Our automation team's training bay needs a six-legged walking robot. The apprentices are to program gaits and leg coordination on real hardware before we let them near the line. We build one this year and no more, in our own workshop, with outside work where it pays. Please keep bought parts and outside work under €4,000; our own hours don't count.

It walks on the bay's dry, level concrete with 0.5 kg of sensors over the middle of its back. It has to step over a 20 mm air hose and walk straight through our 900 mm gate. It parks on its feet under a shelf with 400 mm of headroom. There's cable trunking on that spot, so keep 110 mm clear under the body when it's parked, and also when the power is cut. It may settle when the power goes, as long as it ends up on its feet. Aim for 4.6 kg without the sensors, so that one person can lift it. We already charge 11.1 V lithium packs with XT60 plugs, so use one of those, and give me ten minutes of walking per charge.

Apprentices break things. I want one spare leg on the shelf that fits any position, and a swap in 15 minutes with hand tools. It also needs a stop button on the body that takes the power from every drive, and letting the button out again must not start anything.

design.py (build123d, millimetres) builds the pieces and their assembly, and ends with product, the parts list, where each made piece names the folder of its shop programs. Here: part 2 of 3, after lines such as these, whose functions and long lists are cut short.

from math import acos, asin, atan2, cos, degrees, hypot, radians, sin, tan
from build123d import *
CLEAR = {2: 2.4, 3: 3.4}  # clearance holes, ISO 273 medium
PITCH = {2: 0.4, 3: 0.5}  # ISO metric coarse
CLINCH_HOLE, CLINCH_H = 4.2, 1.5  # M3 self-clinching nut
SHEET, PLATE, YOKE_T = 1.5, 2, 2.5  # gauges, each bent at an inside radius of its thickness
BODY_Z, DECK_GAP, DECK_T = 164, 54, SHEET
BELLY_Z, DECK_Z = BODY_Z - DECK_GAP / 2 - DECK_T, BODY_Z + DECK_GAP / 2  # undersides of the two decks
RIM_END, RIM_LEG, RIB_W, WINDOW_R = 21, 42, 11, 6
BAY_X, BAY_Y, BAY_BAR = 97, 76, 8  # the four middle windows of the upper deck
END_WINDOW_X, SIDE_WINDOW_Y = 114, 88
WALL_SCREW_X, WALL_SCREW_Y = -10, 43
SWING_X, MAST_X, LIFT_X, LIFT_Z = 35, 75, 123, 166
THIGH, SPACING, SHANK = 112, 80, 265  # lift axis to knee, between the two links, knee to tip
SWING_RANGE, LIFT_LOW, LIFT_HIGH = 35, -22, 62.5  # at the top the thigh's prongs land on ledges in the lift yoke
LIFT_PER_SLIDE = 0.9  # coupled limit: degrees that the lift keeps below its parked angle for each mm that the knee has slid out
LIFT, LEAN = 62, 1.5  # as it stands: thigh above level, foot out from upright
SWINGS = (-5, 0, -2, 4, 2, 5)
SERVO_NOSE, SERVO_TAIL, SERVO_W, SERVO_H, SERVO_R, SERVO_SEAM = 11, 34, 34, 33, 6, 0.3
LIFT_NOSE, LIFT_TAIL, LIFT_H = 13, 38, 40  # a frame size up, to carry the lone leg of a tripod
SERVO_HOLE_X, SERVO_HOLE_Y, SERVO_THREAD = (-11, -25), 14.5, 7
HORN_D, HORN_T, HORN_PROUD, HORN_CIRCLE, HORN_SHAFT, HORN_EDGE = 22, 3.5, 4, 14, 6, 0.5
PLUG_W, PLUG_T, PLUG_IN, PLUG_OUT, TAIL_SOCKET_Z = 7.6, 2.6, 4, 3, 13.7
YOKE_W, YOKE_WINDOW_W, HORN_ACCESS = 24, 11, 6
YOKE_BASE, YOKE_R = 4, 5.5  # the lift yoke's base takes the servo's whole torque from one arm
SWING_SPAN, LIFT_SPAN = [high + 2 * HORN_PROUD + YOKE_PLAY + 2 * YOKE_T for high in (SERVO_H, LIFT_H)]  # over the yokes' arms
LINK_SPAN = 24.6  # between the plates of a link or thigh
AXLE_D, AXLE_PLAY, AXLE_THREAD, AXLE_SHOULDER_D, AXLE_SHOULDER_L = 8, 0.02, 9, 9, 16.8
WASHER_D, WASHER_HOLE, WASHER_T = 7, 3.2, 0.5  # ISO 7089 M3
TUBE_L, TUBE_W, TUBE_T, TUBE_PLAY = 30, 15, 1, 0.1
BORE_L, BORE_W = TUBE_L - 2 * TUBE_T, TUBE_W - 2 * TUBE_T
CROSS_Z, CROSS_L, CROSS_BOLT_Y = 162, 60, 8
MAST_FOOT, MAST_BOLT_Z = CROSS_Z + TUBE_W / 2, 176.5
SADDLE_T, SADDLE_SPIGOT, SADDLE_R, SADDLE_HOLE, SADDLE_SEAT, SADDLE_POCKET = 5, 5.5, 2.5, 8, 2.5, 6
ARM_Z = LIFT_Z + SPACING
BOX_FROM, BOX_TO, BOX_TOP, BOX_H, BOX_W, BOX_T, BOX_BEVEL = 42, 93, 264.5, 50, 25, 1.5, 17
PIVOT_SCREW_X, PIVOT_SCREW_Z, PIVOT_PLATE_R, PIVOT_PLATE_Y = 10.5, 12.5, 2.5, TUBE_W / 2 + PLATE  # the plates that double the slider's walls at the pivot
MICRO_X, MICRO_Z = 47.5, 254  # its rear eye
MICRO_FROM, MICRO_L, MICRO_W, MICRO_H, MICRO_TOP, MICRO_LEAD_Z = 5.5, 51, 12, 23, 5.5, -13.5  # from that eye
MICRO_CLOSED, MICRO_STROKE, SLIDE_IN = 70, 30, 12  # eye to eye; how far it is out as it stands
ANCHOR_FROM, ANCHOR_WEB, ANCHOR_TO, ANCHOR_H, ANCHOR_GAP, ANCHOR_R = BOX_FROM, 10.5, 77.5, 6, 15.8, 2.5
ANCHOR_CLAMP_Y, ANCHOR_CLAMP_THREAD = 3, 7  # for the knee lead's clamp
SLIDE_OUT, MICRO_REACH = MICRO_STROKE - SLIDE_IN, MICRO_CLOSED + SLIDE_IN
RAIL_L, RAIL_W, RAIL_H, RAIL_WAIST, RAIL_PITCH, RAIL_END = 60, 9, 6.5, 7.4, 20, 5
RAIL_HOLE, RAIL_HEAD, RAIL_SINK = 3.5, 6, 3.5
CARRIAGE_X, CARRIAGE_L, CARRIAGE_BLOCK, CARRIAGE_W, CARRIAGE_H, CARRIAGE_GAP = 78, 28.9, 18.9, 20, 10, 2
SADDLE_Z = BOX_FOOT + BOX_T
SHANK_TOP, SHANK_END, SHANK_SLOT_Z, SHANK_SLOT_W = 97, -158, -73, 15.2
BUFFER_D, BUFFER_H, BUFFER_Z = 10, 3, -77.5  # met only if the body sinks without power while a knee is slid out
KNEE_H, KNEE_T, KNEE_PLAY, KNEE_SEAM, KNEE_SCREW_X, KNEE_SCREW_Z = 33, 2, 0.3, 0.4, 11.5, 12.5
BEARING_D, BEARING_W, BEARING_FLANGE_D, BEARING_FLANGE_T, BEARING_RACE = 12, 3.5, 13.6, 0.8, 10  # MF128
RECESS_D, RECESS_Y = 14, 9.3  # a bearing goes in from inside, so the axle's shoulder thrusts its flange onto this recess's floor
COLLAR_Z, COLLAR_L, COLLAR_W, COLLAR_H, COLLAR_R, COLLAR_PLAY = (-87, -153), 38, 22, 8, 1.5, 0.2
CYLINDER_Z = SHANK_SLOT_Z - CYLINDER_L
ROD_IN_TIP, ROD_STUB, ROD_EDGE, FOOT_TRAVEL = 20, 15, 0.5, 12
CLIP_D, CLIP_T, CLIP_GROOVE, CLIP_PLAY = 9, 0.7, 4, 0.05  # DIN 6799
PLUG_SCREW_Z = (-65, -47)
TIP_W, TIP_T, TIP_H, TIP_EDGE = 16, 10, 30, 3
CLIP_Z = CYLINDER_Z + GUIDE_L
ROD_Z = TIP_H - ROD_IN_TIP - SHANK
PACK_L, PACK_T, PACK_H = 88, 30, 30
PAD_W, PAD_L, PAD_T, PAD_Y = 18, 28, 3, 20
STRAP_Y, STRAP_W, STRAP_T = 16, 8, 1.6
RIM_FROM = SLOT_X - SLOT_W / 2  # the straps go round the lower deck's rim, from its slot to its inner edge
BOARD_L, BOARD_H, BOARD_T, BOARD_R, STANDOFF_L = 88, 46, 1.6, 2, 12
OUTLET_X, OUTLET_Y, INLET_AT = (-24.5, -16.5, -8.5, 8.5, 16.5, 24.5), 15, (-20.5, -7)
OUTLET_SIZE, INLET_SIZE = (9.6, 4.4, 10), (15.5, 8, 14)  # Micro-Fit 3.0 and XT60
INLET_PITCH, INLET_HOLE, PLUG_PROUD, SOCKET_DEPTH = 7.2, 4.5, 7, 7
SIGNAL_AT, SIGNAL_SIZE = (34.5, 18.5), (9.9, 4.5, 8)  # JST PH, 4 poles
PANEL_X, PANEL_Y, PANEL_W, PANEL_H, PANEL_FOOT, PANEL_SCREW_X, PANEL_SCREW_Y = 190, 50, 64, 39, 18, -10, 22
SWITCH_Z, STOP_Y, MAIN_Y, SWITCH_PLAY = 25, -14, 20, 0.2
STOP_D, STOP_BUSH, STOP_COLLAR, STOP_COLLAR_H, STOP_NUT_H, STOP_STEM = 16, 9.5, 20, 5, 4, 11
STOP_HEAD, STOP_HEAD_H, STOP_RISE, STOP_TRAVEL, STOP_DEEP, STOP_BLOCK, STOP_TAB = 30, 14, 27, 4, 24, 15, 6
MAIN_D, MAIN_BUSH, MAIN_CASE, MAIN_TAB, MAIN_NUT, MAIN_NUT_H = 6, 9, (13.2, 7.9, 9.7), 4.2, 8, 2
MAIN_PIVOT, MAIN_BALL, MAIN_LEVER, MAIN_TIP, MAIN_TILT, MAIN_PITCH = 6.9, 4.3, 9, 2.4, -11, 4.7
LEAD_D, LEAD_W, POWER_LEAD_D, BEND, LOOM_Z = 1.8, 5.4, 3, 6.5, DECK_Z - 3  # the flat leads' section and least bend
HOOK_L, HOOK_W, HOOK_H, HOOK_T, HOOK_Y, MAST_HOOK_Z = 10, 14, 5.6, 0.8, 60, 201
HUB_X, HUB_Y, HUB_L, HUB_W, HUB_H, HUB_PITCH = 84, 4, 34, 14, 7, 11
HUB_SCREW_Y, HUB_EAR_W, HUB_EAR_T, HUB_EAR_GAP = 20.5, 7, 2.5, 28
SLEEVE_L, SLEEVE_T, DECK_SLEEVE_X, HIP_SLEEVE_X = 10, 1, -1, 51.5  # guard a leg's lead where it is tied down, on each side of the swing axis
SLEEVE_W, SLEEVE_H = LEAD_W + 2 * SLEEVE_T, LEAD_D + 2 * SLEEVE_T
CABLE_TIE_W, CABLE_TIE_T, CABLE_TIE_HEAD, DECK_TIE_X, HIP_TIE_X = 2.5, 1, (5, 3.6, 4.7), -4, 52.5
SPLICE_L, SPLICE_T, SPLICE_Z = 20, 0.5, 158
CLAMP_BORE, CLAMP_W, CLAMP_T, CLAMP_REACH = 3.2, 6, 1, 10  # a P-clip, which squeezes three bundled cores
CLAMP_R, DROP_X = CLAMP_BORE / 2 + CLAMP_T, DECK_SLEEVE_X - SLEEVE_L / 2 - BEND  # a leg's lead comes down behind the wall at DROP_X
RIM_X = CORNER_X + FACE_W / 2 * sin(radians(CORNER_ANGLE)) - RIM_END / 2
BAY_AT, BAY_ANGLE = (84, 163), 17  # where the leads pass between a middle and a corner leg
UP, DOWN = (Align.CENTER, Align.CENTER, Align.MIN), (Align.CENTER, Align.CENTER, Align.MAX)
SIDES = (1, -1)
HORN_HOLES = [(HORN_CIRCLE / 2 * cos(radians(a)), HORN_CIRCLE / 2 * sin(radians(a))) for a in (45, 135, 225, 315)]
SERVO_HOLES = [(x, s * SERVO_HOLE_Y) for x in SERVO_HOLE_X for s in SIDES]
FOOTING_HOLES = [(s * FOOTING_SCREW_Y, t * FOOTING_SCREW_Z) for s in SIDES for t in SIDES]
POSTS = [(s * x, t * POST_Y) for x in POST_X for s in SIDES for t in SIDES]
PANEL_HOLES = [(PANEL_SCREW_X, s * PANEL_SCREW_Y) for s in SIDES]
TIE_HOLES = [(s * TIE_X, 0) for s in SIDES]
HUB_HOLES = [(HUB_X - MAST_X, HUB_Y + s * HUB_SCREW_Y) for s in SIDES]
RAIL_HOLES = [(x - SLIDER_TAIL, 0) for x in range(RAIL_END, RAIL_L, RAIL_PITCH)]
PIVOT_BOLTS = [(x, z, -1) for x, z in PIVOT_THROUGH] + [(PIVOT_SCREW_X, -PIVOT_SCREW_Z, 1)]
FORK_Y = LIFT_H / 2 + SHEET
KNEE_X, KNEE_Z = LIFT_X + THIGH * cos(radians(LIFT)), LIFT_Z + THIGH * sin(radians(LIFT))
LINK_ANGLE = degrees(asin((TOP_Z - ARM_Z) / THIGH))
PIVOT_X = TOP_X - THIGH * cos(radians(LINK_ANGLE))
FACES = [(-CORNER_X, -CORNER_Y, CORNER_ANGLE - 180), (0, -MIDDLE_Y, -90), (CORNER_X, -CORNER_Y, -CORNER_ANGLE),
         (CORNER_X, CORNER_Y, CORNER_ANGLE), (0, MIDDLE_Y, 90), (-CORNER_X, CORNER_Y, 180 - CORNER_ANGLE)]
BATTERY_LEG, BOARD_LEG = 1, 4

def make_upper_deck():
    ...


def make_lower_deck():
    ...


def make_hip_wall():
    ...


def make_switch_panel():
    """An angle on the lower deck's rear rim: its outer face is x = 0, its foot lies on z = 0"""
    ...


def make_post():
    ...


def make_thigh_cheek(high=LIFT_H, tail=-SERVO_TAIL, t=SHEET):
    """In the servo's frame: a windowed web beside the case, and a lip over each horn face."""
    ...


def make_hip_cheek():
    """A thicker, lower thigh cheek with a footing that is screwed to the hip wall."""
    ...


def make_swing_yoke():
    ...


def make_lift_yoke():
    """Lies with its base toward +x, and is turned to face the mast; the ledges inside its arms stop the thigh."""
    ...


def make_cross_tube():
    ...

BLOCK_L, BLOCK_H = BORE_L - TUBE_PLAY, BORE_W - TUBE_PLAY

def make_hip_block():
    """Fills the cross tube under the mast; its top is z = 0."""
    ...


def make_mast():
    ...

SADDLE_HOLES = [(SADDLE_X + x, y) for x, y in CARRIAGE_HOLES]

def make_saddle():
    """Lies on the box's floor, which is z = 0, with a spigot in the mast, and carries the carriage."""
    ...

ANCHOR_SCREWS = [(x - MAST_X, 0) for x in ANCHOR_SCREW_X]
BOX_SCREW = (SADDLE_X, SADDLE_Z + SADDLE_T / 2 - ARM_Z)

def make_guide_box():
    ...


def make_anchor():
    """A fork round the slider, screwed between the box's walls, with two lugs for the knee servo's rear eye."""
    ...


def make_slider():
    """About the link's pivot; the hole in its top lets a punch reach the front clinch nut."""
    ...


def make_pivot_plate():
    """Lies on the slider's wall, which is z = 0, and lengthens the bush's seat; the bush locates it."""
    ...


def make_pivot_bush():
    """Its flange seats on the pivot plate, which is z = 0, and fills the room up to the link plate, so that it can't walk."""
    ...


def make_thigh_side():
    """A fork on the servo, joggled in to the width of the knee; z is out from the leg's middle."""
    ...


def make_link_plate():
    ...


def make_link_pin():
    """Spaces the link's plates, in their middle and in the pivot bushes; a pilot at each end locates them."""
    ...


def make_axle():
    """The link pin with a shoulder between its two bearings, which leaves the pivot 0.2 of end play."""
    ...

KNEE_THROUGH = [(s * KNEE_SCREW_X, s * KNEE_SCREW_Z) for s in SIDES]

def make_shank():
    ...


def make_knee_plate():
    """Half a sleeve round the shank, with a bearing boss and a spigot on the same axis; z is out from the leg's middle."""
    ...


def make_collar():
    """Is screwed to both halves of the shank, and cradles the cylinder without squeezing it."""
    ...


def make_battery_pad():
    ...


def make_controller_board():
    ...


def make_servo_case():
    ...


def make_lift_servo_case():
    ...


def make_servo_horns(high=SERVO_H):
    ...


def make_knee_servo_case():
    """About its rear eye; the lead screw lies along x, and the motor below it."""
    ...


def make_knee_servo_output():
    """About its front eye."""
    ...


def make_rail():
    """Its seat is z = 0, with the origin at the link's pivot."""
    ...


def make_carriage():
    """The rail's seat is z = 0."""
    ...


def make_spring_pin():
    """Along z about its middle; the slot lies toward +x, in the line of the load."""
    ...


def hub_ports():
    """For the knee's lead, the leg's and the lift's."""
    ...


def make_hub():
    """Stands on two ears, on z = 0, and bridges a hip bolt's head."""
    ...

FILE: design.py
def make_stop_body():
    """The panel's front is z = 0, for all parts of the stop button."""
    with BuildPart() as body:
        Cylinder(STOP_COLLAR / 2, STOP_COLLAR_H, align=UP)
        fillet(body.edges().sort_by(Axis.Z)[-1], 1.2)
        Cylinder(STOP_D / 2, STOP_BUSH, align=DOWN)
        Cylinder(STOP_BLOCK / 2, STOP_DEEP, align=DOWN)
        with Locations(*[(s * STOP_BLOCK / 4, 0, -STOP_DEEP) for s in SIDES]):  # solder tabs
            Box(2.8, 0.5, STOP_TAB, align=DOWN)
        Cylinder(STOP_STEM / 2 + 0.05, STOP_COLLAR_H, align=UP, mode=Mode.SUBTRACT)
        Cylinder(STOP_STEM / 2 + 1.05, STOP_TRAVEL + 1, align=DOWN, mode=Mode.SUBTRACT)
    return body.part


def make_stop_head():
    with BuildPart() as head:
        with Locations((0, 0, STOP_RISE)):
            Cylinder(STOP_HEAD / 2, STOP_HEAD_H, align=DOWN)
            fillet(head.edges().sort_by(Axis.Z)[-1], STOP_HEAD_H / 2)
            fillet(head.edges().sort_by(Axis.Z)[0], 1.5)
        Cylinder(STOP_STEM / 2, STOP_RISE - STOP_HEAD_H, align=UP)
        Cylinder(STOP_STEM / 2 + 1, 1, align=DOWN)
    return head.part


def make_stop_nut():
    with BuildPart() as nut:
        with Locations((0, 0, -PLATE)):
            Cylinder(STOP_COLLAR / 2, STOP_NUT_H, align=DOWN)
        Hole(STOP_D / 2)
        with PolarLocations(STOP_COLLAR / 2, 12):
            Hole(1)
    return nut.part


def make_main_switch_body():
    """The panel's back is z = 0, for all parts of the main switch."""
    with BuildPart() as body:
        Box(*MAIN_CASE, align=DOWN)
        Cylinder(MAIN_D / 2, MAIN_BUSH, align=UP)
        with Locations((0, 0, MAIN_BUSH)):
            Hole(MAIN_BALL / 2 + 0.05, MAIN_BUSH - MAIN_PIVOT + MAIN_BALL / 2)
        with Locations(*[(x, 0, -MAIN_CASE[2]) for x in (-MAIN_PITCH, 0)]):  # solder tabs
            Box(0.8, 2, MAIN_TAB, align=DOWN)
    return body.part


def make_main_switch_lever():
    with BuildPart() as lever:
        with Locations(Location((0, 0, MAIN_PIVOT), (0, MAIN_TILT, 0))):
            Sphere(MAIN_BALL / 2)
            Cone(MAIN_TIP / 3, MAIN_TIP / 2, MAIN_LEVER, align=UP)
    return lever.part


def make_main_switch_nut():
    with BuildPart() as nut:
        with BuildSketch(Plane.XY.offset(PLATE)):
            RegularPolygon(MAIN_NUT / 2, 6, major_radius=False)
            Circle(MAIN_D / 2, mode=Mode.SUBTRACT)
        extrude(amount=MAIN_NUT_H)
    return nut.part


def make_servo_plug():
    """The socket's mouth is z = 0."""
    with BuildPart() as plug:
        with Locations((0, 0, -PLUG_IN)):
            Box(PLUG_W, PLUG_T, PLUG_IN + PLUG_OUT, align=UP)
        chamfer(plug.edges().filter_by(Axis.Z).group_by(Axis.Y)[-1], 0.6)  # key
    return plug.part


def make_socket(w, t, h):
    with BuildPart() as socket:
        Box(w, t, h, align=UP)
        with Locations((0, 0, h)):
            Box(w - 1.2, t - 1.2, SOCKET_DEPTH, align=DOWN, mode=Mode.SUBTRACT)
    return socket.part


def make_plug(w, t, h):
    with BuildPart() as plug:
        Box(w - 1.2, t - 1.2, SOCKET_DEPTH, align=DOWN)
        chamfer(plug.edges().filter_by(Axis.Z).group_by(Axis.X)[-1], t / 5)  # key
        Box(w, t, PLUG_PROUD, align=UP)
    return plug.part


def make_battery():
    with BuildPart() as pack:
        Box(PACK_T, PACK_L, PACK_H)
        fillet(pack.edges().filter_by(Axis.Y), 2)
    return pack.part


def make_strap():
    """Round the pack, whose middle is the origin, and round the deck's rim under it."""
    x, z = PACK_T / 2, PACK_H / 2
    under = -z - PAD_T - DECK_T
    with BuildPart() as strap:
        with BuildSketch(Plane.XZ):
            inside = Polygon((x, under), (x, z), (-x, z), (-x, -z), (x - RIM_FROM - RIM_LEG, under), align=None)
            offset(amount=STRAP_T)
            add(inside, mode=Mode.SUBTRACT)
        extrude(amount=STRAP_W / 2, both=True)
    return strap.part


def make_lead_clip():
    """An open hook on a self-adhesive base, which is z = 0; the leads run along y."""
    with BuildPart() as clip:
        with BuildSketch(Plane.XZ):
            Rectangle(HOOK_W, HOOK_H, align=(Align.CENTER, Align.MAX))
            with Locations((0, -HOOK_H / 2)):
                RectangleRounded(HOOK_W - 2 * HOOK_T, HOOK_H - 2 * HOOK_T, HOOK_T, mode=Mode.SUBTRACT)
            with Locations((HOOK_W / 2, -HOOK_T)):
                Rectangle(2 * HOOK_T, LEAD_D, align=(Align.MAX, Align.MAX), mode=Mode.SUBTRACT)
        extrude(amount=HOOK_L / 2, both=True)
    return clip.part


def make_lead_clamp():
    """A P-clip: its seat is z = 0, its screw stands at the origin, and the lead runs along y."""
    with BuildPart() as clamp:
        with BuildSketch(Plane.XZ):
            with Locations((CLAMP_REACH, 0)):
                Rectangle(CLAMP_REACH + CLAMP_W / 2, 2 * CLAMP_T, align=(Align.MAX, Align.MIN))
            with Locations((CLAMP_REACH, CLAMP_R)):
                Circle(CLAMP_R)
                Circle(CLAMP_BORE / 2, mode=Mode.SUBTRACT)
        extrude(amount=CLAMP_W / 2, both=True)
        Hole(CLEAR[3] / 2)
    return clamp.part


def make_sleeve(length=SLEEVE_L, wall=SLEEVE_T, leads=1):
    """Drawn tight over flat leads, which run along z."""
    with BuildPart() as sleeve:
        with BuildSketch():
            SlotOverall(LEAD_W + 2 * wall, leads * LEAD_D + 2 * wall)
            SlotOverall(LEAD_W, leads * LEAD_D, mode=Mode.SUBTRACT)
        extrude(amount=length / 2, both=True)
    return sleeve.part


def cable_tie(half, head):
    """Drawn tight round a sleeve, which lies along z, and what carries it; half is one side of their outline."""
    with BuildPart() as tie:
        with BuildSketch():
            inside = Polygon(*half, *[(-x, y) for x, y in reversed(half)], align=None)
            offset(amount=CABLE_TIE_T)
            add(inside, mode=Mode.SUBTRACT)
        extrude(amount=CABLE_TIE_W / 2, both=True)
        with Locations(head):
            Box(*CABLE_TIE_HEAD, align=(Align.CENTER, Align.MIN, Align.CENTER))
    return tie.part


def make_deck_tie():
    """Through two slots of the lower deck."""
    x, y = SLEEVE_W / 2, SLEEVE_H / 2
    return cable_tie([(x, -y - DECK_T), (x, y)], Pos(0, y))


def make_hip_tie():
    """Round the swing yoke's lower arm."""
    x, y = YOKE_W / 2, SLEEVE_H / 2
    return cable_tie([(SLEEVE_W / 2 - y, -y), (x, y), (x, y + YOKE_T)], Location((-x, y + YOKE_T / 2), 90))


def make_bearing_outer():
    """The flange's underside is z = 0."""
    with BuildPart() as ring:
        Cylinder(BEARING_D / 2, BEARING_W - BEARING_FLANGE_T, align=DOWN)
        Cylinder(BEARING_FLANGE_D / 2, BEARING_FLANGE_T, align=UP)
        Hole(BEARING_RACE / 2 + 0.02)
    return ring.part


def make_bearing_inner():
    with BuildPart() as ring:
        with Locations((0, 0, BEARING_FLANGE_T - BEARING_W / 2)):
            Cylinder(BEARING_RACE / 2, BEARING_W)
        Hole(AXLE_D / 2)
    return ring.part


def make_washer(outside, bore, t):
    with BuildPart() as washer:
        Cylinder(outside / 2, t, align=UP)
        Hole(bore / 2)
    return washer.part


HEADS = {("ISO7380", 3): (5.7, 1.65, 2), ("ISO7045", 2): (4, 1.6, 2.2), ("ISO4762", 3): (5.5, 3, 2.5)}  # across, high, recess


def make_screw(standard, d, length):
    across, high, recess = HEADS[standard, d]
    with BuildPart() as screw:
        Cylinder(across / 2, high, align=UP)
        rim = screw.edges().sort_by(Axis.Z)[-1]
        if standard == "ISO4762":
            chamfer(rim, d / 10)
        else:
            fillet(rim, high * (0.85 if standard == "ISO7380" else 0.5))
        Cylinder(d / 2, length, align=DOWN)
        with BuildSketch(Plane.XY.offset(high)):
            if standard == "ISO7045":
                Rectangle(recess, recess / 4)
                Rectangle(recess / 4, recess)
            else:
                RegularPolygon(recess / 2, 6, major_radius=False)
        extrude(amount=-0.6 * high, mode=Mode.SUBTRACT)
    return screw.part


HEXAGON_STANDOFF_M = 3  # thread, major diameter
HEXAGON_STANDOFF_L = STANDOFF_L  # length
HEXAGON_STANDOFF_AF = 5.5  # width across flats
HEXAGON_STANDOFF_DEPTH = 6.0  # thread depth from each end; half of L where it runs right through


def make_hexagon_standoff_standoff():
    up = (Align.CENTER, Align.CENTER, Align.MIN)
    with BuildPart() as standoff:
        Cylinder(0.59 * HEXAGON_STANDOFF_AF, HEXAGON_STANDOFF_L, align=up)
        chamfer(standoff.edges().filter_by(GeomType.CIRCLE), 0.08 * HEXAGON_STANDOFF_AF)  # turned ends, which cut the hexagon's corners
        with BuildSketch():
            RegularPolygon(HEXAGON_STANDOFF_AF / 2, 6, major_radius=False, rotation=30)
        extrude(amount=HEXAGON_STANDOFF_L, mode=Mode.INTERSECT)
        with Locations((0, 0, 0), (0, 0, HEXAGON_STANDOFF_L - HEXAGON_STANDOFF_DEPTH)):
            Cylinder(HEXAGON_STANDOFF_M / 2, HEXAGON_STANDOFF_DEPTH, align=up, mode=Mode.SUBTRACT)  # threads, at their major diameter
    return standoff.part


def make_clinch_nut():
    with BuildPart() as nut:
        Cylinder(6.3 / 2, CLINCH_H, align=UP)
        Cylinder(CLINCH_HOLE / 2, 0.9, align=DOWN)
        Hole(3 / 2)
    return nut.part


def make_e_clip():
    with BuildPart() as clip:
        with BuildSketch():
            Circle(CLIP_D / 2)
            Circle(CLIP_GROOVE / 2, mode=Mode.SUBTRACT)
            Rectangle(CLIP_D, 0.84 * CLIP_GROOVE, align=(Align.MIN, Align.CENTER), mode=Mode.SUBTRACT)
        extrude(amount=CLIP_T)
    return clip.part


# Places


def facing(x, y, z, normal, across=None):
    """A place whose z points along normal."""
    return Location(Plane((x, y, z), across or ((0, 1, 0) if normal[0] else (1, 0, 0)), normal))


def either_side(x, y, z):
    """Two places that face out, y to each side of the leg's middle."""
    return [facing(x, s * y, z, (0, s, 0)) for s in SIDES]


def both_faces(points, z):
    return [facing(x, y, s * z, (0, 0, s)) for s in SIDES for x, y in points]

class Leg:
    """The frames of one leg's links, and the places of its pieces by name and body."""

    def __init__(self, number):
        x, y, heading = FACES[number]
        self.number, self.swing = number + 1, SWINGS[number]
        self.wall_screw = "Standoff screw" if number == BOARD_LEG else "Wall screw"
        self.face = face = Location((x, y, 0), heading)
        self.hip = hip = face * Location((SWING_X, 0, 0), self.swing) * Pos(-SWING_X, 0, 0)
        self.thigh = thigh = hip * Location((LIFT_X, 0, LIFT_Z), (0, -LIFT, 0))
        self.shank = shank = hip * Location((KNEE_X, 0, KNEE_Z), (0, -LEAN, 0))
        self.link = link = hip * Location((PIVOT_X, 0, ARM_Z), (0, -LINK_ANGLE, 0))
        self.slider = slider = hip * Pos(PIVOT_X, 0, ARM_Z)
        self.wall = wall = face * Pos(0, 0, BODY_Z)
        self.swing_servo = swing_servo = wall * Pos(SWING_X, 0, 0)
        self.lift_servo = lift_servo = thigh * facing(0, 0, 0, (0, 1, 0), (-1, 0, 0))
        swing_horns = hip * Pos(SWING_X, 0, BODY_Z)
        lift_horns = hip * facing(LIFT_X, 0, LIFT_Z, (0, 1, 0))
        box = hip * Pos(MAST_X, 0, ARM_Z)
        saddle = hip * Pos(MAST_X, 0, SADDLE_Z)
        block = hip * Pos(MAST_X, 0, CROSS_Z + BORE_W / 2)
        rail = slider * facing(0, 0, -TUBE_L / 2, (0, 0, -1))
        self.micro = micro = hip * Pos(MICRO_X, 0, MICRO_Z)
        hub = hip * facing(HUB_X, HUB_Y, CROSS_Z - TUBE_W / 2, (0, 0, -1))
        self.knee_port, self.leg_port, self.lift_port = ports = [hub * port for port in hub_ports()]
        self.lift_clamp = hub * Location((0, HUB_SCREW_Y, HUB_EAR_T), 90)
        self.knee_clamp = hip * facing(ANCHOR_FROM, ANCHOR_CLAMP_Y, ARM_Z, (-1, 0, 0))
        self.splice = face * facing(DROP_X + LEAD_D / 2, 0, SPLICE_Z, (0, 0, -1), (0, 1, 0))
        self.deck_sleeve = face * facing(DECK_SLEEVE_X, 0, BELLY_Z + DECK_T + SLEEVE_H / 2, (1, 0, 0))
        self.hip_sleeve = hip * facing(HIP_SLEEVE_X, 0, BODY_Z - (SWING_SPAN + SLEEVE_H) / 2, (1, 0, 0))
        cheeks = [Location(), Rot(180, 0, 0)]
        swing_base, lift_base = MAST_X - TUBE_L / 2 - YOKE_T, MAST_X + TUBE_L / 2 + YOKE_BASE
        axle = facing(0, 0, 0, (0, 1, 0))
        plate_y = LINK_SPAN / 2 + SHEET
        knee_plates = [at for z in (0, SPACING) for at in (facing(0, 0, z, (0, 1, 0), (-1, 0, 0)), facing(0, 0, z, (0, -1, 0)))]
        bearings = [at * facing(0, 0, RECESS_Y, (0, 0, -1)) for at in knee_plates]
        self.places = {}
        for name, body, frame, spots in [
            ("Hip wall", "body", wall, [Location()]),
            ("Clinch nut", "body", wall, [facing(-PLATE, y, z, (-1, 0, 0)) for y, z in FOOTING_HOLES]
             + [facing(WALL_SCREW_X, t * WALL_SCREW_Y, s * (DECK_GAP / 2 - PLATE), (0, 0, -s)) for s in SIDES for t in SIDES]),
            ("Deck screw", "body", wall, both_faces([(WALL_SCREW_X, s * WALL_SCREW_Y) for s in SIDES], DECK_GAP / 2 + DECK_T)),
            (self.wall_screw, "body", wall, [facing(PLATE, y, z, (1, 0, 0)) for y, z in FOOTING_HOLES]),
            ("Hip cheek", "body", swing_servo, cheeks),
            ("Servo case", "body", swing_servo, [Location()]),
            ("Servo screw", "body", swing_servo, both_faces(SERVO_HOLES, SERVO_H / 2 + PLATE)),
            ("Servo plug", "body", swing_servo, [facing(-SERVO_TAIL, 0, TAIL_SOCKET_Z, (-1, 0, 0))]),
            ("Splice", "body", self.splice, [Location()]),
            ("Lead sleeve", "body", self.deck_sleeve, [Location()]),
            ("Deck tie", "body", self.deck_sleeve, [Pos(0, 0, DECK_TIE_X - DECK_SLEEVE_X)]),
            ("Lead sleeve", "hip", self.hip_sleeve, [Location()]),
            ("Hip tie", "hip", self.hip_sleeve, [Pos(0, 0, HIP_TIE_X - HIP_SLEEVE_X)]),
            ("Servo horns", "hip", swing_horns, [Location()]),
            ("Swing yoke", "hip", swing_horns, [Location()]),
            ("Horn screw", "hip", swing_horns, both_faces(HORN_HOLES, SWING_SPAN / 2)),
            ("Lift servo horns", "hip", lift_horns, [Location()]),
            ("Horn screw", "hip", lift_horns, both_faces(HORN_HOLES, LIFT_SPAN / 2)),
            ("Lift yoke", "hip", hip, [Location((LIFT_X, 0, LIFT_Z), 180)]),
            ("Cross tube", "hip", hip, [Pos(MAST_X, 0, CROSS_Z)]),
            ("Hip block", "hip", block, [Location()]),
            ("Hip bolt", "hip", block, [facing(x, y, -BLOCK_H, (0, 0, -1)) for x, y in TIE_HOLES]),
            ("Yoke screw", "hip", hip, [facing(swing_base, s * CROSS_BOLT_Y, CROSS_Z, (-1, 0, 0)) for s in SIDES]),
            ("Lift yoke screw", "hip", hip, [facing(lift_base, s * CROSS_BOLT_Y, CROSS_Z, (1, 0, 0)) for s in SIDES]),
            ("Mast", "hip", hip, [Pos(MAST_X, 0, MAST_FOOT)]),
            ("Mast nut", "hip", hip, [facing(MAST_X + s * BORE_L / 2, 0, MAST_BOLT_Z, (-s, 0, 0)) for s in SIDES]),
            ("Mast screw", "hip", hip, [facing(swing_base, 0, MAST_BOLT_Z, (-1, 0, 0))]),
            ("Tab screw", "hip", hip, [facing(lift_base, 0, MAST_BOLT_Z, (1, 0, 0))]),
            ("Mast clip", "hip", hip, [facing(MAST_X - TUBE_L / 2, 0, MAST_HOOK_Z, (1, 0, 0), (0, -1, 0))]),
            ("Hub", "hip", hub, [Location()]),
            ("Hub nut", "hip", hip, [Pos(MAST_X + x, y, CROSS_Z - BORE_W / 2) for x, y in HUB_HOLES]),
            ("Hub screw", "hip", hub, [Pos(0, -HUB_SCREW_Y, HUB_EAR_T), Pos(0, HUB_SCREW_Y, HUB_EAR_T + 2 * CLAMP_T)]),
            ("Hub plug", "hip", Location(), ports),
            ("Lead clamp", "hip", Location(), [self.lift_clamp, self.knee_clamp]),
            ("Clamp screw", "hip", self.knee_clamp, [Pos(0, 0, 2 * CLAMP_T)]),
            ("Guide box", "hip", box, [Location()]),
            ("Box screw", "hip", box, either_side(BOX_SCREW[0], BOX_W / 2, BOX_SCREW[1])),
            ("Saddle", "hip", saddle, [Location()]),
            ("Carriage", "hip", hip, [facing(CARRIAGE_X, 0, ARM_Z - TUBE_L / 2, (0, 0, -1))]),
            ("Carriage screw", "hip", saddle, [facing(x, y, SADDLE_T - SADDLE_SEAT, (0, 0, -1)) for x, y in SADDLE_HOLES]),
            ("Anchor", "hip", box, [Location()]),
            ("Anchor screw", "hip", box, [at for x, z in ANCHOR_SCREWS for at in either_side(x, BOX_W / 2, z)]),
            ("Knee servo case", "hip", micro, [Location()]),
            ("Spring pin", "hip", micro, [axle]),
            ("Knee servo output", "slider", micro, [Pos(MICRO_REACH, 0, 0)]),
            ("Spring pin", "slider", micro, [Pos(MICRO_REACH, 0, 0) * axle]),
            ("Slider", "slider", slider, [Location()]),
            ("Pivot plate", "slider", slider, either_side(0, TUBE_W / 2, 0)),
            ("Pivot bush", "slider", slider, either_side(0, PIVOT_PLATE_Y, 0)),
            ("Pivot screw", "slider", slider, [facing(x, s * PIVOT_PLATE_Y, z, (0, s, 0)) for x, z, s in PIVOT_BOLTS]),
            ("Rail", "slider", rail, [Location()]),
            ("Rail nut", "slider", slider, [Pos(x, y, -BORE_L / 2) for x, y in RAIL_HOLES]),
            ("Rail screw", "slider", rail, [Pos(x, y, RAIL_H - RAIL_SINK) for x, y in RAIL_HOLES]),
            ("Lift servo case", "thigh", lift_servo, [Location()]),
            ("Thigh cheek", "thigh", lift_servo, cheeks),
            ("Thigh screw", "thigh", lift_servo, both_faces(SERVO_HOLES, FORK_Y + SHEET)),
            ("Thigh side", "thigh", thigh, either_side(0, 0, 0)),
            ("Axle", "thigh", thigh, [Pos(THIGH, 0, 0) * axle]),
            ("Axle washer", "thigh", thigh, either_side(THIGH, plate_y, 0)),
            ("Axle screw", "thigh", thigh, either_side(THIGH, plate_y + WASHER_T, 0)),
            ("Bearing inner ring", "thigh", shank, bearings[:2]),
            ("Link plate", "link", link, either_side(0, LINK_SPAN / 2, 0)),
            ("Axle", "link", link, [Pos(THIGH, 0, 0) * axle]),
            ("Axle washer", "link", link, [at for x in (THIGH, 0, THIGH / 2) for at in either_side(x, plate_y, 0)]),
            ("Axle screw", "link", link, [at for x in (THIGH, 0) for at in either_side(x, plate_y + WASHER_T, 0)]),
            ("Link pin", "link", link, [axle, Pos(THIGH / 2, 0, 0) * axle]),
            ("Spacer screw", "link", link, either_side(THIGH / 2, plate_y + WASHER_T, 0)),
            ("Bearing inner ring", "link", shank, bearings[2:]),
            ("Shank", "shank", shank, [Location()]),
            ("Knee plate", "shank", shank, knee_plates),
            ("Knee screw", "shank", shank, [at * Pos(x, z, TUBE_W / 2 + KNEE_T) for at in knee_plates for x, z in KNEE_THROUGH]),
            ("Bearing outer ring", "shank", shank, bearings),
            ("Collar", "shank", shank, [Pos(0, 0, z) for z in COLLAR_Z]),
            ("Collar nut", "shank", shank, [facing(s * BORE_L / 2, 0, z, (-s, 0, 0)) for z in COLLAR_Z for s in SIDES]),
            ("Collar screw", "shank", shank, [facing(-COLLAR_L / 2, 0, z, (-1, 0, 0)) for z in COLLAR_Z]),
            ("Collar cap screw", "shank", shank, [facing(COLLAR_L / 2, 0, z, (1, 0, 0)) for z in COLLAR_Z]),
            ("Buffer", "shank", shank, [facing(-TUBE_L / 2, 0, BUFFER_Z, (1, 0, 0))]),
            ("Spring pin", "shank", shank, [facing(0, 0, COLLAR_Z[0], (1, 0, 0), (0, 0, 1))]),
            ("Foot cylinder", "shank", shank, [Pos(0, 0, CYLINDER_Z)]),
            ("Foot plug", "shank", shank, [Pos(0, 0, SHANK_SLOT_Z)]),
            ("Plug screw", "shank", shank, [at for z in PLUG_SCREW_Z for at in either_side(0, TUBE_W / 2, z)]),
            ("Foot spring", "shank", shank, [Pos(0, 0, CLIP_Z + CLIP_T)]),
            ("Foot rod", "foot", shank, [Pos(0, 0, ROD_Z)]),
            ("E-clip", "foot", shank, [Pos(0, 0, CLIP_Z)]),
            ("Tip", "foot", shank, [Pos(0, 0, TIP_W / 2 - SHANK)]),
        ]:
            self.places.setdefault(name, []).extend((body, frame * spot) for spot in spots)

    def named(self, what):
        return what if what == "body" else f"{what} {self.number}"

    def copies(self, name, *which):
        """The names of this leg's copies of a piece: all, or those at the given places in its list."""
        before = sum(len(leg.places.get(name, ())) for leg in LEGS[:self.number - 1])
        return [f"{name}-{before + k + 1}" for k in which or range(len(self.places[name]))]

    def copy(self, name, which=0):
        return self.copies(name, which)[0]


# Screws in tapped metal and in clinch nuts are set with medium threadlocker
SCREWS = {
    "Deck screw": ("ISO7380", 3, 6), "Post screw": ("ISO7380", 3, 8), "Wall screw": ("ISO7380", 3, 6), "Standoff screw": ("ISO7380", 3, 10),
    "Board screw": ("ISO7380", 3, 5), "Servo screw": ("ISO7045", 2, 6), "Thigh screw": ("ISO7045", 2, 8), "Horn screw": ("ISO7380", 3, 6),
    "Hip bolt": ("ISO4762", 3, 60), "Yoke screw": ("ISO7380", 3, 8), "Mast screw": ("ISO7380", 3, 6), "Panel screw": ("ISO7380", 3, 6),
    "Anchor screw": ("ISO7045", 2, 4), "Box screw": ("ISO7045", 2, 6), "Carriage screw": ("ISO7380", 3, 5), "Rail screw": ("ISO4762", 3, 6),
    "Axle screw": ("ISO4762", 3, 8), "Spacer screw": ("ISO7380", 3, 8), "Knee screw": ("ISO7045", 2, 20),
    "Collar screw": ("ISO7380", 3, 8), "Plug screw": ("ISO7380", 3, 6), "Lift yoke screw": ("ISO7380", 3, 10), "Tab screw": ("ISO7380", 3, 8),
    "Hub screw": ("ISO7380", 3, 8), "Clamp screw": ("ISO7380", 3, 8), "Collar cap screw": ("ISO4762", 3, 8), "Pivot screw": ("ISO7045", 2, 20),
}
NUTS = {"Clinch nut": "Hip wall", "Mast nut": "Mast", "Rail nut": "Slider", "Collar nut": "Shank", "Hub nut": "Cross tube"}  # and what each is pressed into
LEGS = [Leg(number) for number in range(6)]
BATTERY_WALL, BOARD_WALL = Leg(BATTERY_LEG).wall, Leg(BOARD_LEG).wall
BOARD = BOARD_WALL * facing(-PLATE - CLINCH_H - STANDOFF_L, 0, 0, (-1, 0, 0), (0, -1, 0))
PACK = BATTERY_WALL * Pos(RIM_FROM - PACK_T / 2, 0, PAD_T + (PACK_H - DECK_GAP) / 2)
PANEL = Pos(PANEL_X, PANEL_Y, BELLY_Z + DECK_T)
STOP = PANEL * facing(0, STOP_Y, SWITCH_Z, (1, 0, 0))
MAIN = PANEL * facing(-PLATE, MAIN_Y, SWITCH_Z, (1, 0, 0), (0, 0, 1))
OUTLETS = [BOARD * Location((x, OUTLET_Y, BOARD_T), 90) for x in OUTLET_X]
INLET, SIGNAL = BOARD * Pos(*INLET_AT, BOARD_T), BOARD * Pos(*SIGNAL_AT, BOARD_T)
BAR_X = (BAY_X + END_WINDOW_X) / 2
HOOKS = [Pos(x, s * HOOK_Y, DECK_Z) for x in (-RIM_X, 0, RIM_X) for s in SIDES] + [Location((s * BAY_AT[0], BAY_AT[1], DECK_Z), s * (BAY_ANGLE - 90)) for s in SIDES]
HOOKS += [Pos(BAR_X, HOOK_Y, DECK_Z)]


def on_legs(name, piece):
    return [place * piece for leg in LEGS for _, place in leg.places.get(name, ())]


def screws(name):
    return on_legs(name, make_screw(*SCREWS[name]))


def point(frame, x=0.0, y=0.0, z=0.0):
    return [round(v, 3) for v in (frame * Pos(x, y, z)).position]


def way(frame, x, y, z):
    return [round(v, 6) for v in ((frame * Pos(x, y, z)).position - frame.position).normalized()]


def numbered(name, *numbers):
    return [f"{name}-{n}" for n in numbers]


def put(copies, frame=None, direction=None, travel=20):
    step = {"put": [copies] if isinstance(copies, str) else copies}
    return step | {"from": way(frame, *direction), "travel": travel} if frame else step


def drive_in(leg, name, *which):
    """Steps that bring screws, nuts or plugs along their own axes, those of one direction together."""
    steps = {}
    for k in which or range(len(leg.places[name])):
        steps.setdefault(tuple(way(leg.places[name][k][1], 0, 0, 1)), []).append(leg.copy(name, k))
    travel = SCREWS[name][2] + 3 if name in SCREWS else 6
    return [{"put": copies, "from": list(direction), "travel": travel} for direction, copies in steps.items()]


def group(name, *steps):
    return {"group": name, "steps": list(steps)}


def wall_steps(leg):
    """The hip wall with its swing servo."""
    c, n, servo = leg.copy, leg.named, leg.swing_servo
    return [
        group(n("swing servo"), put([c("Servo case"), c("Servo horns")]),
              put(c("Hip cheek", 0), servo, (0, 1, 0)), put(c("Hip cheek", 1), servo, (0, -1, 0)),
              *drive_in(leg, "Servo screw"), *drive_in(leg, "Servo plug")),
        group(n("wall"), put(c("Hip wall")), *drive_in(leg, "Clinch nut"),
              put("@" + n("swing servo"), leg.wall, (1, 0, 0)), *drive_in(leg, leg.wall_screw)),
    ]


def leg_steps(leg):
    """A whole leg, from the swing yoke to the tip."""
    c, n, hip, shank = leg.copy, leg.named, leg.hip, leg.shank
    sideways = lambda name, *which: [put(c(name, k), hip, (0, SIDES[k % 2], 0)) for k in which]
    rings = lambda k: [c("Bearing outer ring", k), c("Bearing inner ring", k)]
    housing = lambda k: put("@" + n(f"housing {k + 1} of leg"), hip, (0, SIDES[k % 2], 0))
    pivot = lambda k: [housing(2 * k), put(c("Axle", k), hip, (0, -1, 0), 30), housing(2 * k + 1), *drive_in(leg, "Knee screw", *range(4 * k, 4 * k + 4))]
    return [
        group(n("knee servo"), put([c("Knee servo case"), c("Knee servo output")]), put(c("Anchor"), hip, (-1, 0, 0), 50), *sideways("Spring pin", 0)),
        group(n("slider"), put(c("Slider")), put(leg.copies("Rail nut"), hip, (0, 0, 1), 35),
              *sideways("Pivot plate", 0, 1), *sideways("Pivot bush", 0, 1), *drive_in(leg, "Pivot screw"),
              put(c("Rail"), hip, (0, 0, -1)), *drive_in(leg, "Rail screw"), put(c("Carriage"), hip, (1, 0, 0), 50),
              put(c("Saddle"), hip, (0, 0, -1)), *drive_in(leg, "Carriage screw"),
              put("@" + n("knee servo"), hip, (-1, 0, 0), 95), *sideways("Spring pin", 1)),
        group(n("mast"), put(c("Mast")), *drive_in(leg, "Mast nut"), put(c("Mast clip"), hip, (-1, 0, 0))),
        group(n("tower"), put(c("Guide box")), put("@" + n("slider"), hip, (1, 0, 0), 60), *drive_in(leg, "Box screw"),
              *drive_in(leg, "Anchor screw"), *drive_in(leg, "Lead clamp", 1), *drive_in(leg, "Clamp screw"), put("@" + n("mast"), hip, (0, 0, -1))),
        group(n("rod"), put(c("Foot rod")), put(c("E-clip"), shank, (-1, 0, 0), 10)),
        group(n("foot"), put(c("Foot cylinder")), put("@" + n("rod"), shank, (0, 0, 1), 190), put(c("Foot spring"), shank, (0, 0, 1), 80),
              put(c("Foot plug"), shank, (0, 0, 1), 50), put(c("Spring pin", 2), shank, (1, 0, 0)), put(c("Tip"), shank, (0, 0, -1), 25)),
        *[group(n(f"housing {k + 1} of leg"), put(c("Knee plate", k)), put(rings(k), hip, (0, -SIDES[k % 2], 0), 15)) for k in range(4)],
        group(n("shank"), put(c("Shank")), *drive_in(leg, "Collar nut"), put(c("Collar", 0), shank, (0, 0, -1), 80), put(c("Collar", 1), shank, (0, 0, -1), 15),
              *drive_in(leg, "Collar screw"), *drive_in(leg, "Collar cap screw"),
              put("@" + n("foot"), shank, (0, 0, -1), 125), *drive_in(leg, "Plug screw"), put(c("Buffer"), shank, (-1, 0, 0)), *pivot(0), *pivot(1)),
        group(n("thigh"), put([c("Lift servo case"), c("Lift servo horns")]),
              put(c("Thigh cheek", 0), leg.lift_servo, (0, 1, 0)), put(c("Thigh cheek", 1), leg.lift_servo, (0, -1, 0)),
              *sideways("Thigh side", 0), *drive_in(leg, "Thigh screw", 0, 1, 2, 3), put("@" + n("shank"), hip, (0, -1, 0), 45),
              *sideways("Thigh side", 1), *drive_in(leg, "Thigh screw", 4, 5, 6, 7), *drive_in(leg, "Axle washer", 0, 1), *drive_in(leg, "Axle screw", 0, 1)),
        group(n("leg"), put(c("Cross tube")), put(c("Hip block"), hip, (0, 1, 0), 45),
              *[{"put": [nut], "path": [[0, 0, 3], [s * CROSS_L / 2 * v for v in way(hip, 0, 1, 0)]]} for nut, s in zip(leg.copies("Hub nut"), SIDES)],
              put("@" + n("tower"), hip, (0, 0, 1)), put(c("Swing yoke"), hip, (-1, 0, 0)), put(c("Lift yoke"), hip, (1, 0, 0)),
              *drive_in(leg, "Hip bolt"), *drive_in(leg, "Yoke screw"), *drive_in(leg, "Mast screw"), *drive_in(leg, "Lift yoke screw"), *drive_in(leg, "Tab screw"),
              *drive_in(leg, "Hub"), *drive_in(leg, "Lead clamp", 0), *drive_in(leg, "Hub screw"),
              put("@" + n("thigh"), hip, (1, 0, 0), 60), *drive_in(leg, "Horn screw", *range(8, 16)),
              put(c("Link pin"), hip, (0, 1, 0), 30), *sideways("Link plate", 0), *sideways("Link pin", 1), *sideways("Link plate", 1),
              *drive_in(leg, "Axle washer", *range(2, 8)), *drive_in(leg, "Axle screw", 2, 3, 4, 5), *drive_in(leg, "Spacer screw")),
    ]


def assembly_order():
    world, steps = Location(), []
    below, above = numbered("Post screw", *range(9, 17)), numbered("Post screw", *range(1, 9))
    for leg in LEGS:
        walls = wall_steps(leg)
        if leg.number == BOARD_LEG + 1:
            sockets = numbered("Leg socket", *range(1, 7)) + ["Battery socket-1", "Switch socket-1"]
            walls[-1]["steps"] += [put(numbered("Standoff", 1, 2, 3, 4), BOARD, (0, 0, 1)), put("@controller", BOARD, (0, 0, 1)),
                                   put(numbered("Board screw", 1, 2, 3, 4), BOARD, (0, 0, 1)),
                                   put(numbered("Leg plug", *range(1, 7)) + ["Battery plug-1", "Switch plug-1"], BOARD, (0, 0, 1))]
            walls.insert(0, group("controller", put("Controller board-1"), put(sockets, BOARD, (0, 0, 1))))
        steps += walls + leg_steps(leg)
    steps += [group("panel", put("Switch panel-1"), put(numbered("Panel nut", 1, 2), world, (0, 0, 1)),
                    put(["Stop body-1", "Stop head-1"], STOP, (0, 0, 1), 40), put("Stop nut-1", STOP, (0, 0, -1), 35),
                    put(["Main switch body-1", "Main switch lever-1"], MAIN, (0, 0, -1), 40), put("Main switch nut-1", MAIN, (0, 0, 1), 25))]
    steps += [group("lid", put("Upper deck-1"), put(numbered("Lead clip", *range(1, len(HOOKS) + 1)), world, (0, 0, -1)))]
    steps += [put("Lower deck-1"), put(numbered("Post", *range(1, 9)), world, (0, 0, 1)), put("@panel", world, (0, 0, 1))]
    steps += [put(numbered("Battery pad", 1, 2), world, (0, 0, 1)), put("Battery-1", world, (0, 0, 1)), {"put": numbered("Strap", 1, 2), "in_place": "tied"}]
    for leg in LEGS:
        steps += [put("@" + leg.named("wall"), world, (0, 0, 1)), put(leg.copy("Lead sleeve"), leg.face, (1, 0, 0), 15),
                  {"put": leg.copies("Deck tie"), "in_place": "tied"}, {"put": leg.copies("Splice"), "in_place": "threaded"}]
    steps += [put(below + numbered("Panel screw", 1, 2) + [c for leg in LEGS for c in leg.copies("Deck screw", 2, 3)], world, (0, 0, -1)),
              put("@lid", world, (0, 0, 1)), put(above + [c for leg in LEGS for c in leg.copies("Deck screw", 0, 1)], world, (0, 0, 1))]
    for leg in LEGS:
        steps += [put("@" + leg.named("leg"), leg.hip, (1, 0, 0), 40), *drive_in(leg, "Horn screw", *range(8)),
                  put(leg.copy("Lead sleeve", 1), world, (0, 0, -1)), {"put": leg.copies("Hip tie"), "in_place": "tied"},
                  put(leg.copies("Hub plug"), leg.hip, (-1, 0, 0), SOCKET_DEPTH + 1)]
    return steps


def leg_joints(leg):
    n, across = leg.named, way(leg.hip, 0, -1, 0)
    joint = lambda name, kind, on, moves, at, axis, **more: {"name": n(name), "type": kind, "on": n(on), "moves": n(moves), "at": at, "axis": axis, **more}
    return [
        joint("swing", "hinge", "body", "hip", point(leg.swing_servo), [0, 0, 1], range=[-SWING_RANGE - leg.swing, SWING_RANGE - leg.swing]),
        joint("lift", "hinge", "hip", "thigh", point(leg.thigh), across, range=[LIFT_LOW - LIFT, LIFT_HIGH - LIFT]),
        joint("knee slide", "slide", "hip", "slider", point(leg.slider), way(leg.hip, 1, 0, 0), range=[-SLIDE_IN, SLIDE_OUT],
              after={n("lift"): -SLIDE_OUT * LIFT_PER_SLIDE}),
        joint("knee", "hinge", "thigh", "shank", point(leg.shank), across),
        joint("link", "hinge", "shank", "link", point(leg.shank, z=SPACING), across),
        joint("foot", "slide", "shank", "foot", point(leg.shank, z=CLIP_Z), way(leg.shank, 0, 0, 1), range=[0, FOOT_TRAVEL]),
    ]


def leg_joins(leg):
    c = leg.copy
    pinned = (("Anchor", "Knee servo case"), ("Slider", "Knee servo output"), ("Foot plug", "Foot cylinder"))
    return ([[nut, c(sheet), "press"] for name, sheet in NUTS.items() for nut in leg.copies(name)]
            + [[c("Bearing outer ring", k), c("Knee plate", k), "press"] for k in range(4)]
            + [[c("Pivot bush", k), c("Pivot plate", k), "press"] for k in range(2)]
            + [[c("Spring pin", k), c(name), "press"] for k, names in enumerate(pinned) for name in names]
            + [[c(name), c(on), "glue"] for name, on in (("Mast clip", "Mast"), ("Buffer", "Shank"))]
            + [[c("Deck tie"), held, "tie"] for held in (c("Lead sleeve", 0), "Lower deck-1")]
            + [[c("Hip tie"), held, "tie"] for held in (c("Lead sleeve", 1), c("Swing yoke"))]
            + [[copy, c(on), "press"] for name, on in (("Servo plug", "Servo case"), ("Hub plug", "Hub"), ("Pivot bush", "Slider"), ("Tip", "Foot rod"))
               for copy in leg.copies(name)])


def run(body, frame, *spots):
    """Points of a cable on one body, from (point, direction) in a frame."""
    return [[body, point(frame, *at), way(frame, *heading)] for at, heading in spots]


def lead(*runs, d=LEAD_D):
    return {"d": d, "finish": "black rubber", "through": [spot for spots in runs for spot in spots]}


def through_sleeve(body, sleeve):
    return run(body, sleeve, *[((0, 0, -s * SLEEVE_L / 2), (0, 0, 1)) for s in SIDES])


def through_clamp(body, clamp):
    return run(body, clamp, *[((CLAMP_REACH, -s * CLAMP_W / 2, CLAMP_R), (0, 1, 0)) for s in SIDES])


def into_plug(body, port):
    return run(body, port, ((0, 0, PLUG_PROUD), (0, 0, -1)))


def trunk(leg):
    """A leg's lead: down behind the wall, out over the deck and under the swing axis to the hub, tied down on each side of that axis."""
    hip, top, under = leg.named("hip"), SPLICE_Z + SPLICE_L / 2 + BEND, BELLY_Z + 2
    drop = run("body", leg.face, *[((DROP_X, 0, z), (0, 0, -1)) for z in (top, BELLY_Z + DECK_T + SLEEVE_H / 2 + BEND)])
    slack = run("body", leg.face, ((SWING_X / 2, 3, under), (1, 0, 0))) + run(hip, leg.hip, ((SWING_X + HORN_CIRCLE / 4, 0, under), (1, 0, 0)))
    rise = run(hip, leg.leg_port, ((HUB_Y / 2, -4.7, PLUG_PROUD + BEND), (-0.4, 1, -0.35)))
    return drop + through_sleeve("body", leg.deck_sleeve) + slack + through_sleeve(hip, leg.hip_sleeve) + rise + into_plug(hip, leg.leg_port)


def swing_lead(leg):
    """From the servo's tail to the splice in the leg's lead; it crosses no joint."""
    x, z = DROP_X + LEAD_D, BODY_Z + TAIL_SOCKET_Z
    return lead(run("body", leg.face, ((SWING_X - SERVO_TAIL - PLUG_OUT, 0, z), (-1, 0, 0)), ((x + BEND, 0, z), (-1, 0, 0)),
                    ((x, 0, z - BEND), (0, 0, -1)), ((x, 0, SPLICE_Z), (0, 0, -1))))


def lift_lead(leg):
    """From the servo's strain relief in a loop along the lift axis, through the clamp beside the hub, and round to its port."""
    hip, across, relief = leg.named("hip"), HUB_SCREW_Y + CLAMP_REACH - HUB_PITCH, -LIFT_NOSE - PLUG_OUT
    loop = (run(leg.named("thigh"), leg.thigh, ((relief, 0, 0), (-1, 0, 0)), ((relief - 7, -5, -6), (0, -0.9, -0.5)))
            + run(hip, leg.lift_clamp, ((CLAMP_REACH - 1.5, -11.5, CLAMP_R + 2.5), (0.5, 1, 0))))
    turn = run(hip, leg.lift_port, ((across, 0, PLUG_PROUD), (0, 0, 1)), *[((x, 0, PLUG_PROUD + BEND), (-1, 0, 0)) for x in (across - BEND, BEND)])
    return lead(loop, through_clamp(hip, leg.lift_clamp), turn, into_plug(hip, leg.lift_port))


def knee_lead(leg):
    """Under the anchor and up, over into the clamp on its back, and only then down, beside the slider's path; then down the mast to the hub."""
    hip, z = leg.named("hip"), MICRO_Z + MICRO_LEAD_Z
    rise, fall, side = ANCHOR_FROM - BEND, ANCHOR_FROM - CLAMP_R, ANCHOR_CLAMP_Y + CLAMP_REACH
    arch = run(hip, leg.hip, ((MICRO_X + MICRO_FROM, 0, z), (-1, 0, 0)), ((ANCHOR_FROM, 0, z), (-1, 0, 0)), ((rise, 0, z + BEND), (0, 0, 1)),
               (((rise + fall) / 2, side / 2, ARM_Z + CLAMP_W / 2 + BEND), (fall - rise, side, 0)))
    back, in_clip, clip_foot = MAST_X - (TUBE_L + HOOK_H) / 2, (HOOK_W - LEAD_W) / 2 - HOOK_T, MAST_HOOK_Z - HOOK_L / 2
    down = run(hip, leg.hip, ((fall, side, ARM_Z - TUBE_L / 2 - RAIL_H / 2), (0, 0, -1)), *[((back, in_clip, clip_foot + k * HOOK_L), (0, 0, -1)) for k in (1, 0)],
               ((back, in_clip + BEND, clip_foot - BEND), (0, 1, 0)), ((back, in_clip + 2 * BEND, clip_foot - 2 * BEND), (0, 0, -1)))
    behind = HUB_X - HUB_W / 2 - back
    turn = run(hip, leg.knee_port, ((0, BEND, behind), (0, -1, 0)), ((0, 0, behind - BEND), (0, 0, -1)))
    return lead(arch, through_clamp(hip, leg.knee_clamp), down, turn, into_plug(hip, leg.knee_port))


def body_leads():
    """From the board under the upper deck's rim and spine to each leg; to the battery; to the switches."""
    world, leads, rim = Location(), [], -31
    loom = lambda frame, x, y, dx, dy: run("body", frame, ((x, y, LOOM_Z), (dx, dy, 0)))
    outlet = lambda k: run("body", OUTLETS[k], ((0, 0, OUTLET_SIZE[2] + PLUG_PROUD), (0, 0, 1)))

    for s, far, near, outer, inner in ((-1, 5, 0, 0, 1), (1, 3, 2, 5, 4)):
        bay = lambda k: loom(world, s * (48 + 3 * k), 120 - 3 * k, s, 0.6) + loom(world, s * BAY_AT[0], BAY_AT[1] - 3 * k, s, tan(radians(BAY_ANGLE)))
        leads.append(lead(outlet(outer), bay(0), loom(LEGS[far].face, rim + 3, s * 22, 0, -s), trunk(LEGS[far])))
        leads.append(lead(outlet(inner), bay(1), loom(LEGS[far].face, rim - 3, 0, 0, -s), loom(world, s * RIM_X, 90, 0, -1), loom(world, s * RIM_X, -90, 0, -1),
                          loom(LEGS[near].face, rim, s * 22, 0, -s), trunk(LEGS[near])))
    plugs, x = BOARD_T + OUTLET_SIZE[2] + PLUG_PROUD, OUTLET_X[2]
    back = run("body", BOARD, ((x / 2, OUTLET_Y - 5, plugs + BEND), (-x, -10, 0)), ((0, OUTLET_Y - 10, plugs), (0, 0, -1)), ((0, OUTLET_Y + 2, 3.5), (0, 0, -1)))
    leads.append(lead(outlet(2), back, trunk(LEGS[BOARD_LEG])))  # through the board's notch
    leads.append(lead(outlet(3), loom(world, 4.5, 100, 0, -1), loom(world, 4.5, -122, 0, -1), trunk(LEGS[BATTERY_LEG])))
    for s in SIDES:
        x = 1.6 * s - 0.5
        leads.append(lead(run("body", INLET, ((s * INLET_PITCH / 2, 0, INLET_SIZE[2] + PLUG_PROUD), (0, 0, 1))), loom(world, x, 80, 0, -1), loom(world, x, -70, 0, -1),
                          run("body", PACK, ((-PACK_T / 2, 3 * s, PACK_H / 2 - 4), (1, 0, 0))), d=POWER_LEAD_D))
    for s, switch, tab in ((-1, STOP, (STOP_BLOCK / 4, 0, -STOP_DEEP - STOP_TAB)), (1, MAIN, (0, 0, -MAIN_CASE[2] - MAIN_TAB))):
        leads.append(lead(run("body", SIGNAL, ((2 * s, 0, SIGNAL_SIZE[2] + PLUG_PROUD), (0, 0, 1))), loom(world, 60, 82 + 2 * s, 1, 0), loom(world, 90, 82 + 2 * s, 1, 0),
                          *[loom(world, BAR_X + 2 * s, HOOK_Y + t * HOOK_L / 2, 0, -1) for t in SIDES], run("body", switch, (tab, (0, 0, 1)))))
    return leads


def foot_at(leg, ahead, below, spread):
    """Swing, lift and slide that put a foot so far along x, below and outside its place as drawn."""
    tip = (leg.shank * Pos(0, 0, -SHANK)).position + Vector(ahead, 0, -below)
    x, y, z = (leg.face.inverse() * Pos(tip)).position + Vector(spread, 0, 0)
    out, up = hypot(x - SWING_X, y) - (LIFT_X - SWING_X), z - LIFT_Z
    span = hypot(out, up)
    lift = atan2(up, out) + acos((THIGH ** 2 + span ** 2 - SHANK ** 2) / (2 * THIGH * span))
    lean = asin((out - THIGH * cos(lift)) / SHANK)
    link = asin(sin(lift) - SPACING * (1 - cos(lean)) / THIGH)
    pivot = LIFT_X + THIGH * (cos(lift) - cos(link)) - SPACING * sin(lean)
    return degrees(atan2(y, x - SWING_X)) - leg.swing, degrees(lift) - LIFT, pivot - PIVOT_X


def limited(swing, lift, slide):
    """The coupled limit, which keeps the shank clear of the thigh: the knee may slide out only as far as the lift is down.

    The controller holds every target to it, and times a leg's axes to start and arrive together, so the whole move keeps within it.
    """
    return swing, lift, min(slide, max(0, -lift / LIFT_PER_SLIDE))


def gait():
    """It rises from the crouch, sets its feet under its knees, takes a step with each tripod, and sits down again; the standing feet keep their places."""
    rise, spread, half, step = 42, 36, 60, 24  # step in degrees of lift

    def pose(below, ahead, *tripods):
        values = {}
        for leg in LEGS:
            state = tripods[leg.number % 2]
            swing, lift, slide = foot_at(leg, ahead if leg.number % 2 else -ahead, below, 0 if state == "in" else spread)
            target = limited(swing, lift + step if state == "up" else lift, slide)
            values |= {leg.named(name): round(value, 1) + 0.0 for name, value in zip(("swing", "lift", "knee slide"), target)}
        return values

    return [{"move": pose(*move), "seconds": seconds} for *move, seconds in (
        (rise / 2, 0, "in", "in", 0.4), (rise, 0, "in", "in", 0.3), (rise, 0, "up", "in", 0.5), (rise, 0, "out", "in", 0.25),
        (rise, 0, "out", "up", 0.5), (rise, half, "out", "up", 0.55), (rise, half, "out", "out", 0.25),
        (rise, half, "up", "out", 0.25), (rise, 0, "up", "out", 0.55), (rise, -half, "up", "out", 0.55), (rise, -half, "out", "out", 0.25),
        (rise, -half, "out", "up", 0.25), (rise, 0, "out", "up", 0.55), (rise, 0, "out", "in", 0.5), (rise, 0, "up", "in", 0.25), (rise, 0, "in", "in", 0.5),
        (rise / 2, 0, "in", "in", 0.3), (0, 0, "in", "in", 0.4))]


def made(folder, material, finish="aluminium", **more):
    return {"folder": folder, "material": material, "finish": finish, **more}


def tapped(d, start, end, **other):
    return {"male": False, "d": d, "pitch": PITCH.get(d), "from": list(start), "to": list(end)} | other


def case_threads(high):
    return [tapped(2, (x, y, s * high / 2), (x, y, s * (high / 2 - SERVO_THREAD))) for x, y in SERVO_HOLES for s in SIDES]


def horn_threads(high):
    z = high / 2 + HORN_PROUD
    return [tapped(3, (x, y, s * z), (x, y, s * (z - HORN_T))) for x, y in HORN_HOLES for s in SIDES]


if __name__ == "__main__":
    post, post_screw, board_screw = make_post(), make_screw(*SCREWS["Post screw"]), make_screw(*SCREWS["Board screw"])
    pad, strap, clip, standoff = make_battery_pad(), make_strap(), make_lead_clip(), make_hexagon_standoff_standoff()
    leg_socket, leg_plug, nut, panel_screw = make_socket(*OUTLET_SIZE), make_plug(*OUTLET_SIZE), make_clinch_nut(), make_screw(*SCREWS["Panel screw"])
    assembly = Compound(children=[
        Pos(0, 0, BELLY_Z) * make_lower_deck(),  # Lower deck-1
        Pos(0, 0, DECK_Z) * make_upper_deck(),  # Upper deck-1
        *[Pos(x, y, BODY_Z) * post for x, y in POSTS],  # Post

        *[Pos(0, 0, BODY_Z) * at * post_screw for at in both_faces(POSTS, DECK_GAP / 2 + DECK_T)],  # Post screw
        *[at * clip for at in HOOKS],  # Lead clip
        PACK * make_battery(),  # Battery-1
        *[BATTERY_WALL * Pos((RIM_FROM - RIM_LEG) / 2, s * PAD_Y, -DECK_GAP / 2) * pad for s in SIDES],  # Battery pad
        *[PACK * Pos(0, s * STRAP_Y, 0) * strap for s in SIDES],  # Strap
        PANEL * make_switch_panel(),  # Switch panel-1
        *[PANEL * Pos(x, y, PLATE) * nut for x, y in PANEL_HOLES],  # Panel nut
        *[PANEL * facing(x, y, -DECK_T, (0, 0, -1)) * panel_screw for x, y in PANEL_HOLES],  # Panel screw
        STOP * make_stop_body(),  # Stop body-1
        STOP * make_stop_head(),  # Stop head-1
        STOP * make_stop_nut(),  # Stop nut-1
        MAIN * make_main_switch_body(),  # Main switch body-1
        MAIN * make_main_switch_lever(),  # Main switch lever-1
        MAIN * make_main_switch_nut(),  # Main switch nut-1
        BOARD * make_controller_board(),  # Controller board-1
        *[BOARD * Pos(x, y, -STANDOFF_L) * standoff for x, y in FOOTING_HOLES],  # Standoff
        *[BOARD * Pos(x, y, BOARD_T) * board_screw for x, y in FOOTING_HOLES],  # Board screw
        *[at * leg_socket for at in OUTLETS],  # Leg socket
        *[at * Pos(0, 0, OUTLET_SIZE[2]) * leg_plug for at in OUTLETS],  # Leg plug
        INLET * make_socket(*INLET_SIZE),  # Battery socket-1
        INLET * Pos(0, 0, INLET_SIZE[2]) * make_plug(*INLET_SIZE),  # Battery plug-1
        SIGNAL * make_socket(*SIGNAL_SIZE),  # Switch socket-1
        SIGNAL * Pos(0, 0, SIGNAL_SIZE[2]) * make_plug(*SIGNAL_SIZE),  # Switch plug-1
        *on_legs("Hip wall", make_hip_wall()),  # Hip wall
        *on_legs("Hip cheek", make_hip_cheek()),  # Hip cheek
        *on_legs("Servo case", make_servo_case()),  # Servo case
        *on_legs("Servo horns", make_servo_horns()),  # Servo horns
        *on_legs("Lift servo case", make_lift_servo_case()),  # Lift servo case
        *on_legs("Lift servo horns", make_servo_horns(LIFT_H)),  # Lift servo horns
        *on_legs("Servo plug", make_servo_plug()),  # Servo plug
        *on_legs("Swing yoke", make_swing_yoke()),  # Swing yoke
        *on_legs("Lift yoke", make_lift_yoke()),  # Lift yoke
        *on_legs("Cross tube", make_cross_tube()),  # Cross tube
        *on_legs("Mast", make_mast()),  # Mast
        *on_legs("Hip block", make_hip_block()),  # Hip block
        *on_legs("Mast clip", clip),  # Mast clip
        *on_legs("Hub", make_hub()),  # Hub
        *on_legs("Hub plug", leg_plug),  # Hub plug
        *on_legs("Splice", make_sleeve(SPLICE_L, SPLICE_T, 2)),  # Splice
        *on_legs("Lead sleeve", make_sleeve()),  # Lead sleeve
        *on_legs("Deck tie", make_deck_tie()),  # Deck tie
        *on_legs("Hip tie", make_hip_tie()),  # Hip tie
        *on_legs("Lead clamp", make_lead_clamp()),  # Lead clamp
        *on_legs("Guide box", make_guide_box()),  # Guide box
        *on_legs("Saddle", make_saddle()),  # Saddle
        *on_legs("Carriage", make_carriage()),  # Carriage
        *on_legs("Rail", make_rail()),  # Rail
        *on_legs("Anchor", make_anchor()),  # Anchor
        *on_legs("Knee servo case", make_knee_servo_case()),  # Knee servo case
        *on_legs("Knee servo output", make_knee_servo_output()),  # Knee servo output
        *on_legs("Spring pin", make_spring_pin()),  # Spring pin
        *on_legs("Slider", make_slider()),  # Slider
        *on_legs("Pivot plate", make_pivot_plate()),  # Pivot plate
        *on_legs("Pivot bush", make_pivot_bush()),  # Pivot bush
        *on_legs("Thigh cheek", make_thigh_cheek()),  # Thigh cheek
        *on_legs("Thigh side", make_thigh_side()),  # Thigh side
        *on_legs("Link plate", make_link_plate()),  # Link plate
        *on_legs("Link pin", make_link_pin()),  # Link pin
        *on_legs("Axle", make_axle()),  # Axle
        *on_legs("Shank", make_shank()),  # Shank
        *on_legs("Knee plate", make_knee_plate()),  # Knee plate
        *on_legs("Bearing outer ring", make_bearing_outer()),  # Bearing outer ring
        *on_legs("Bearing inner ring", make_bearing_inner()),  # Bearing inner ring
        *on_legs("Axle washer", make_washer(WASHER_D, WASHER_HOLE, WASHER_T)),  # Axle washer
        *on_legs("Collar", make_collar()),  # Collar
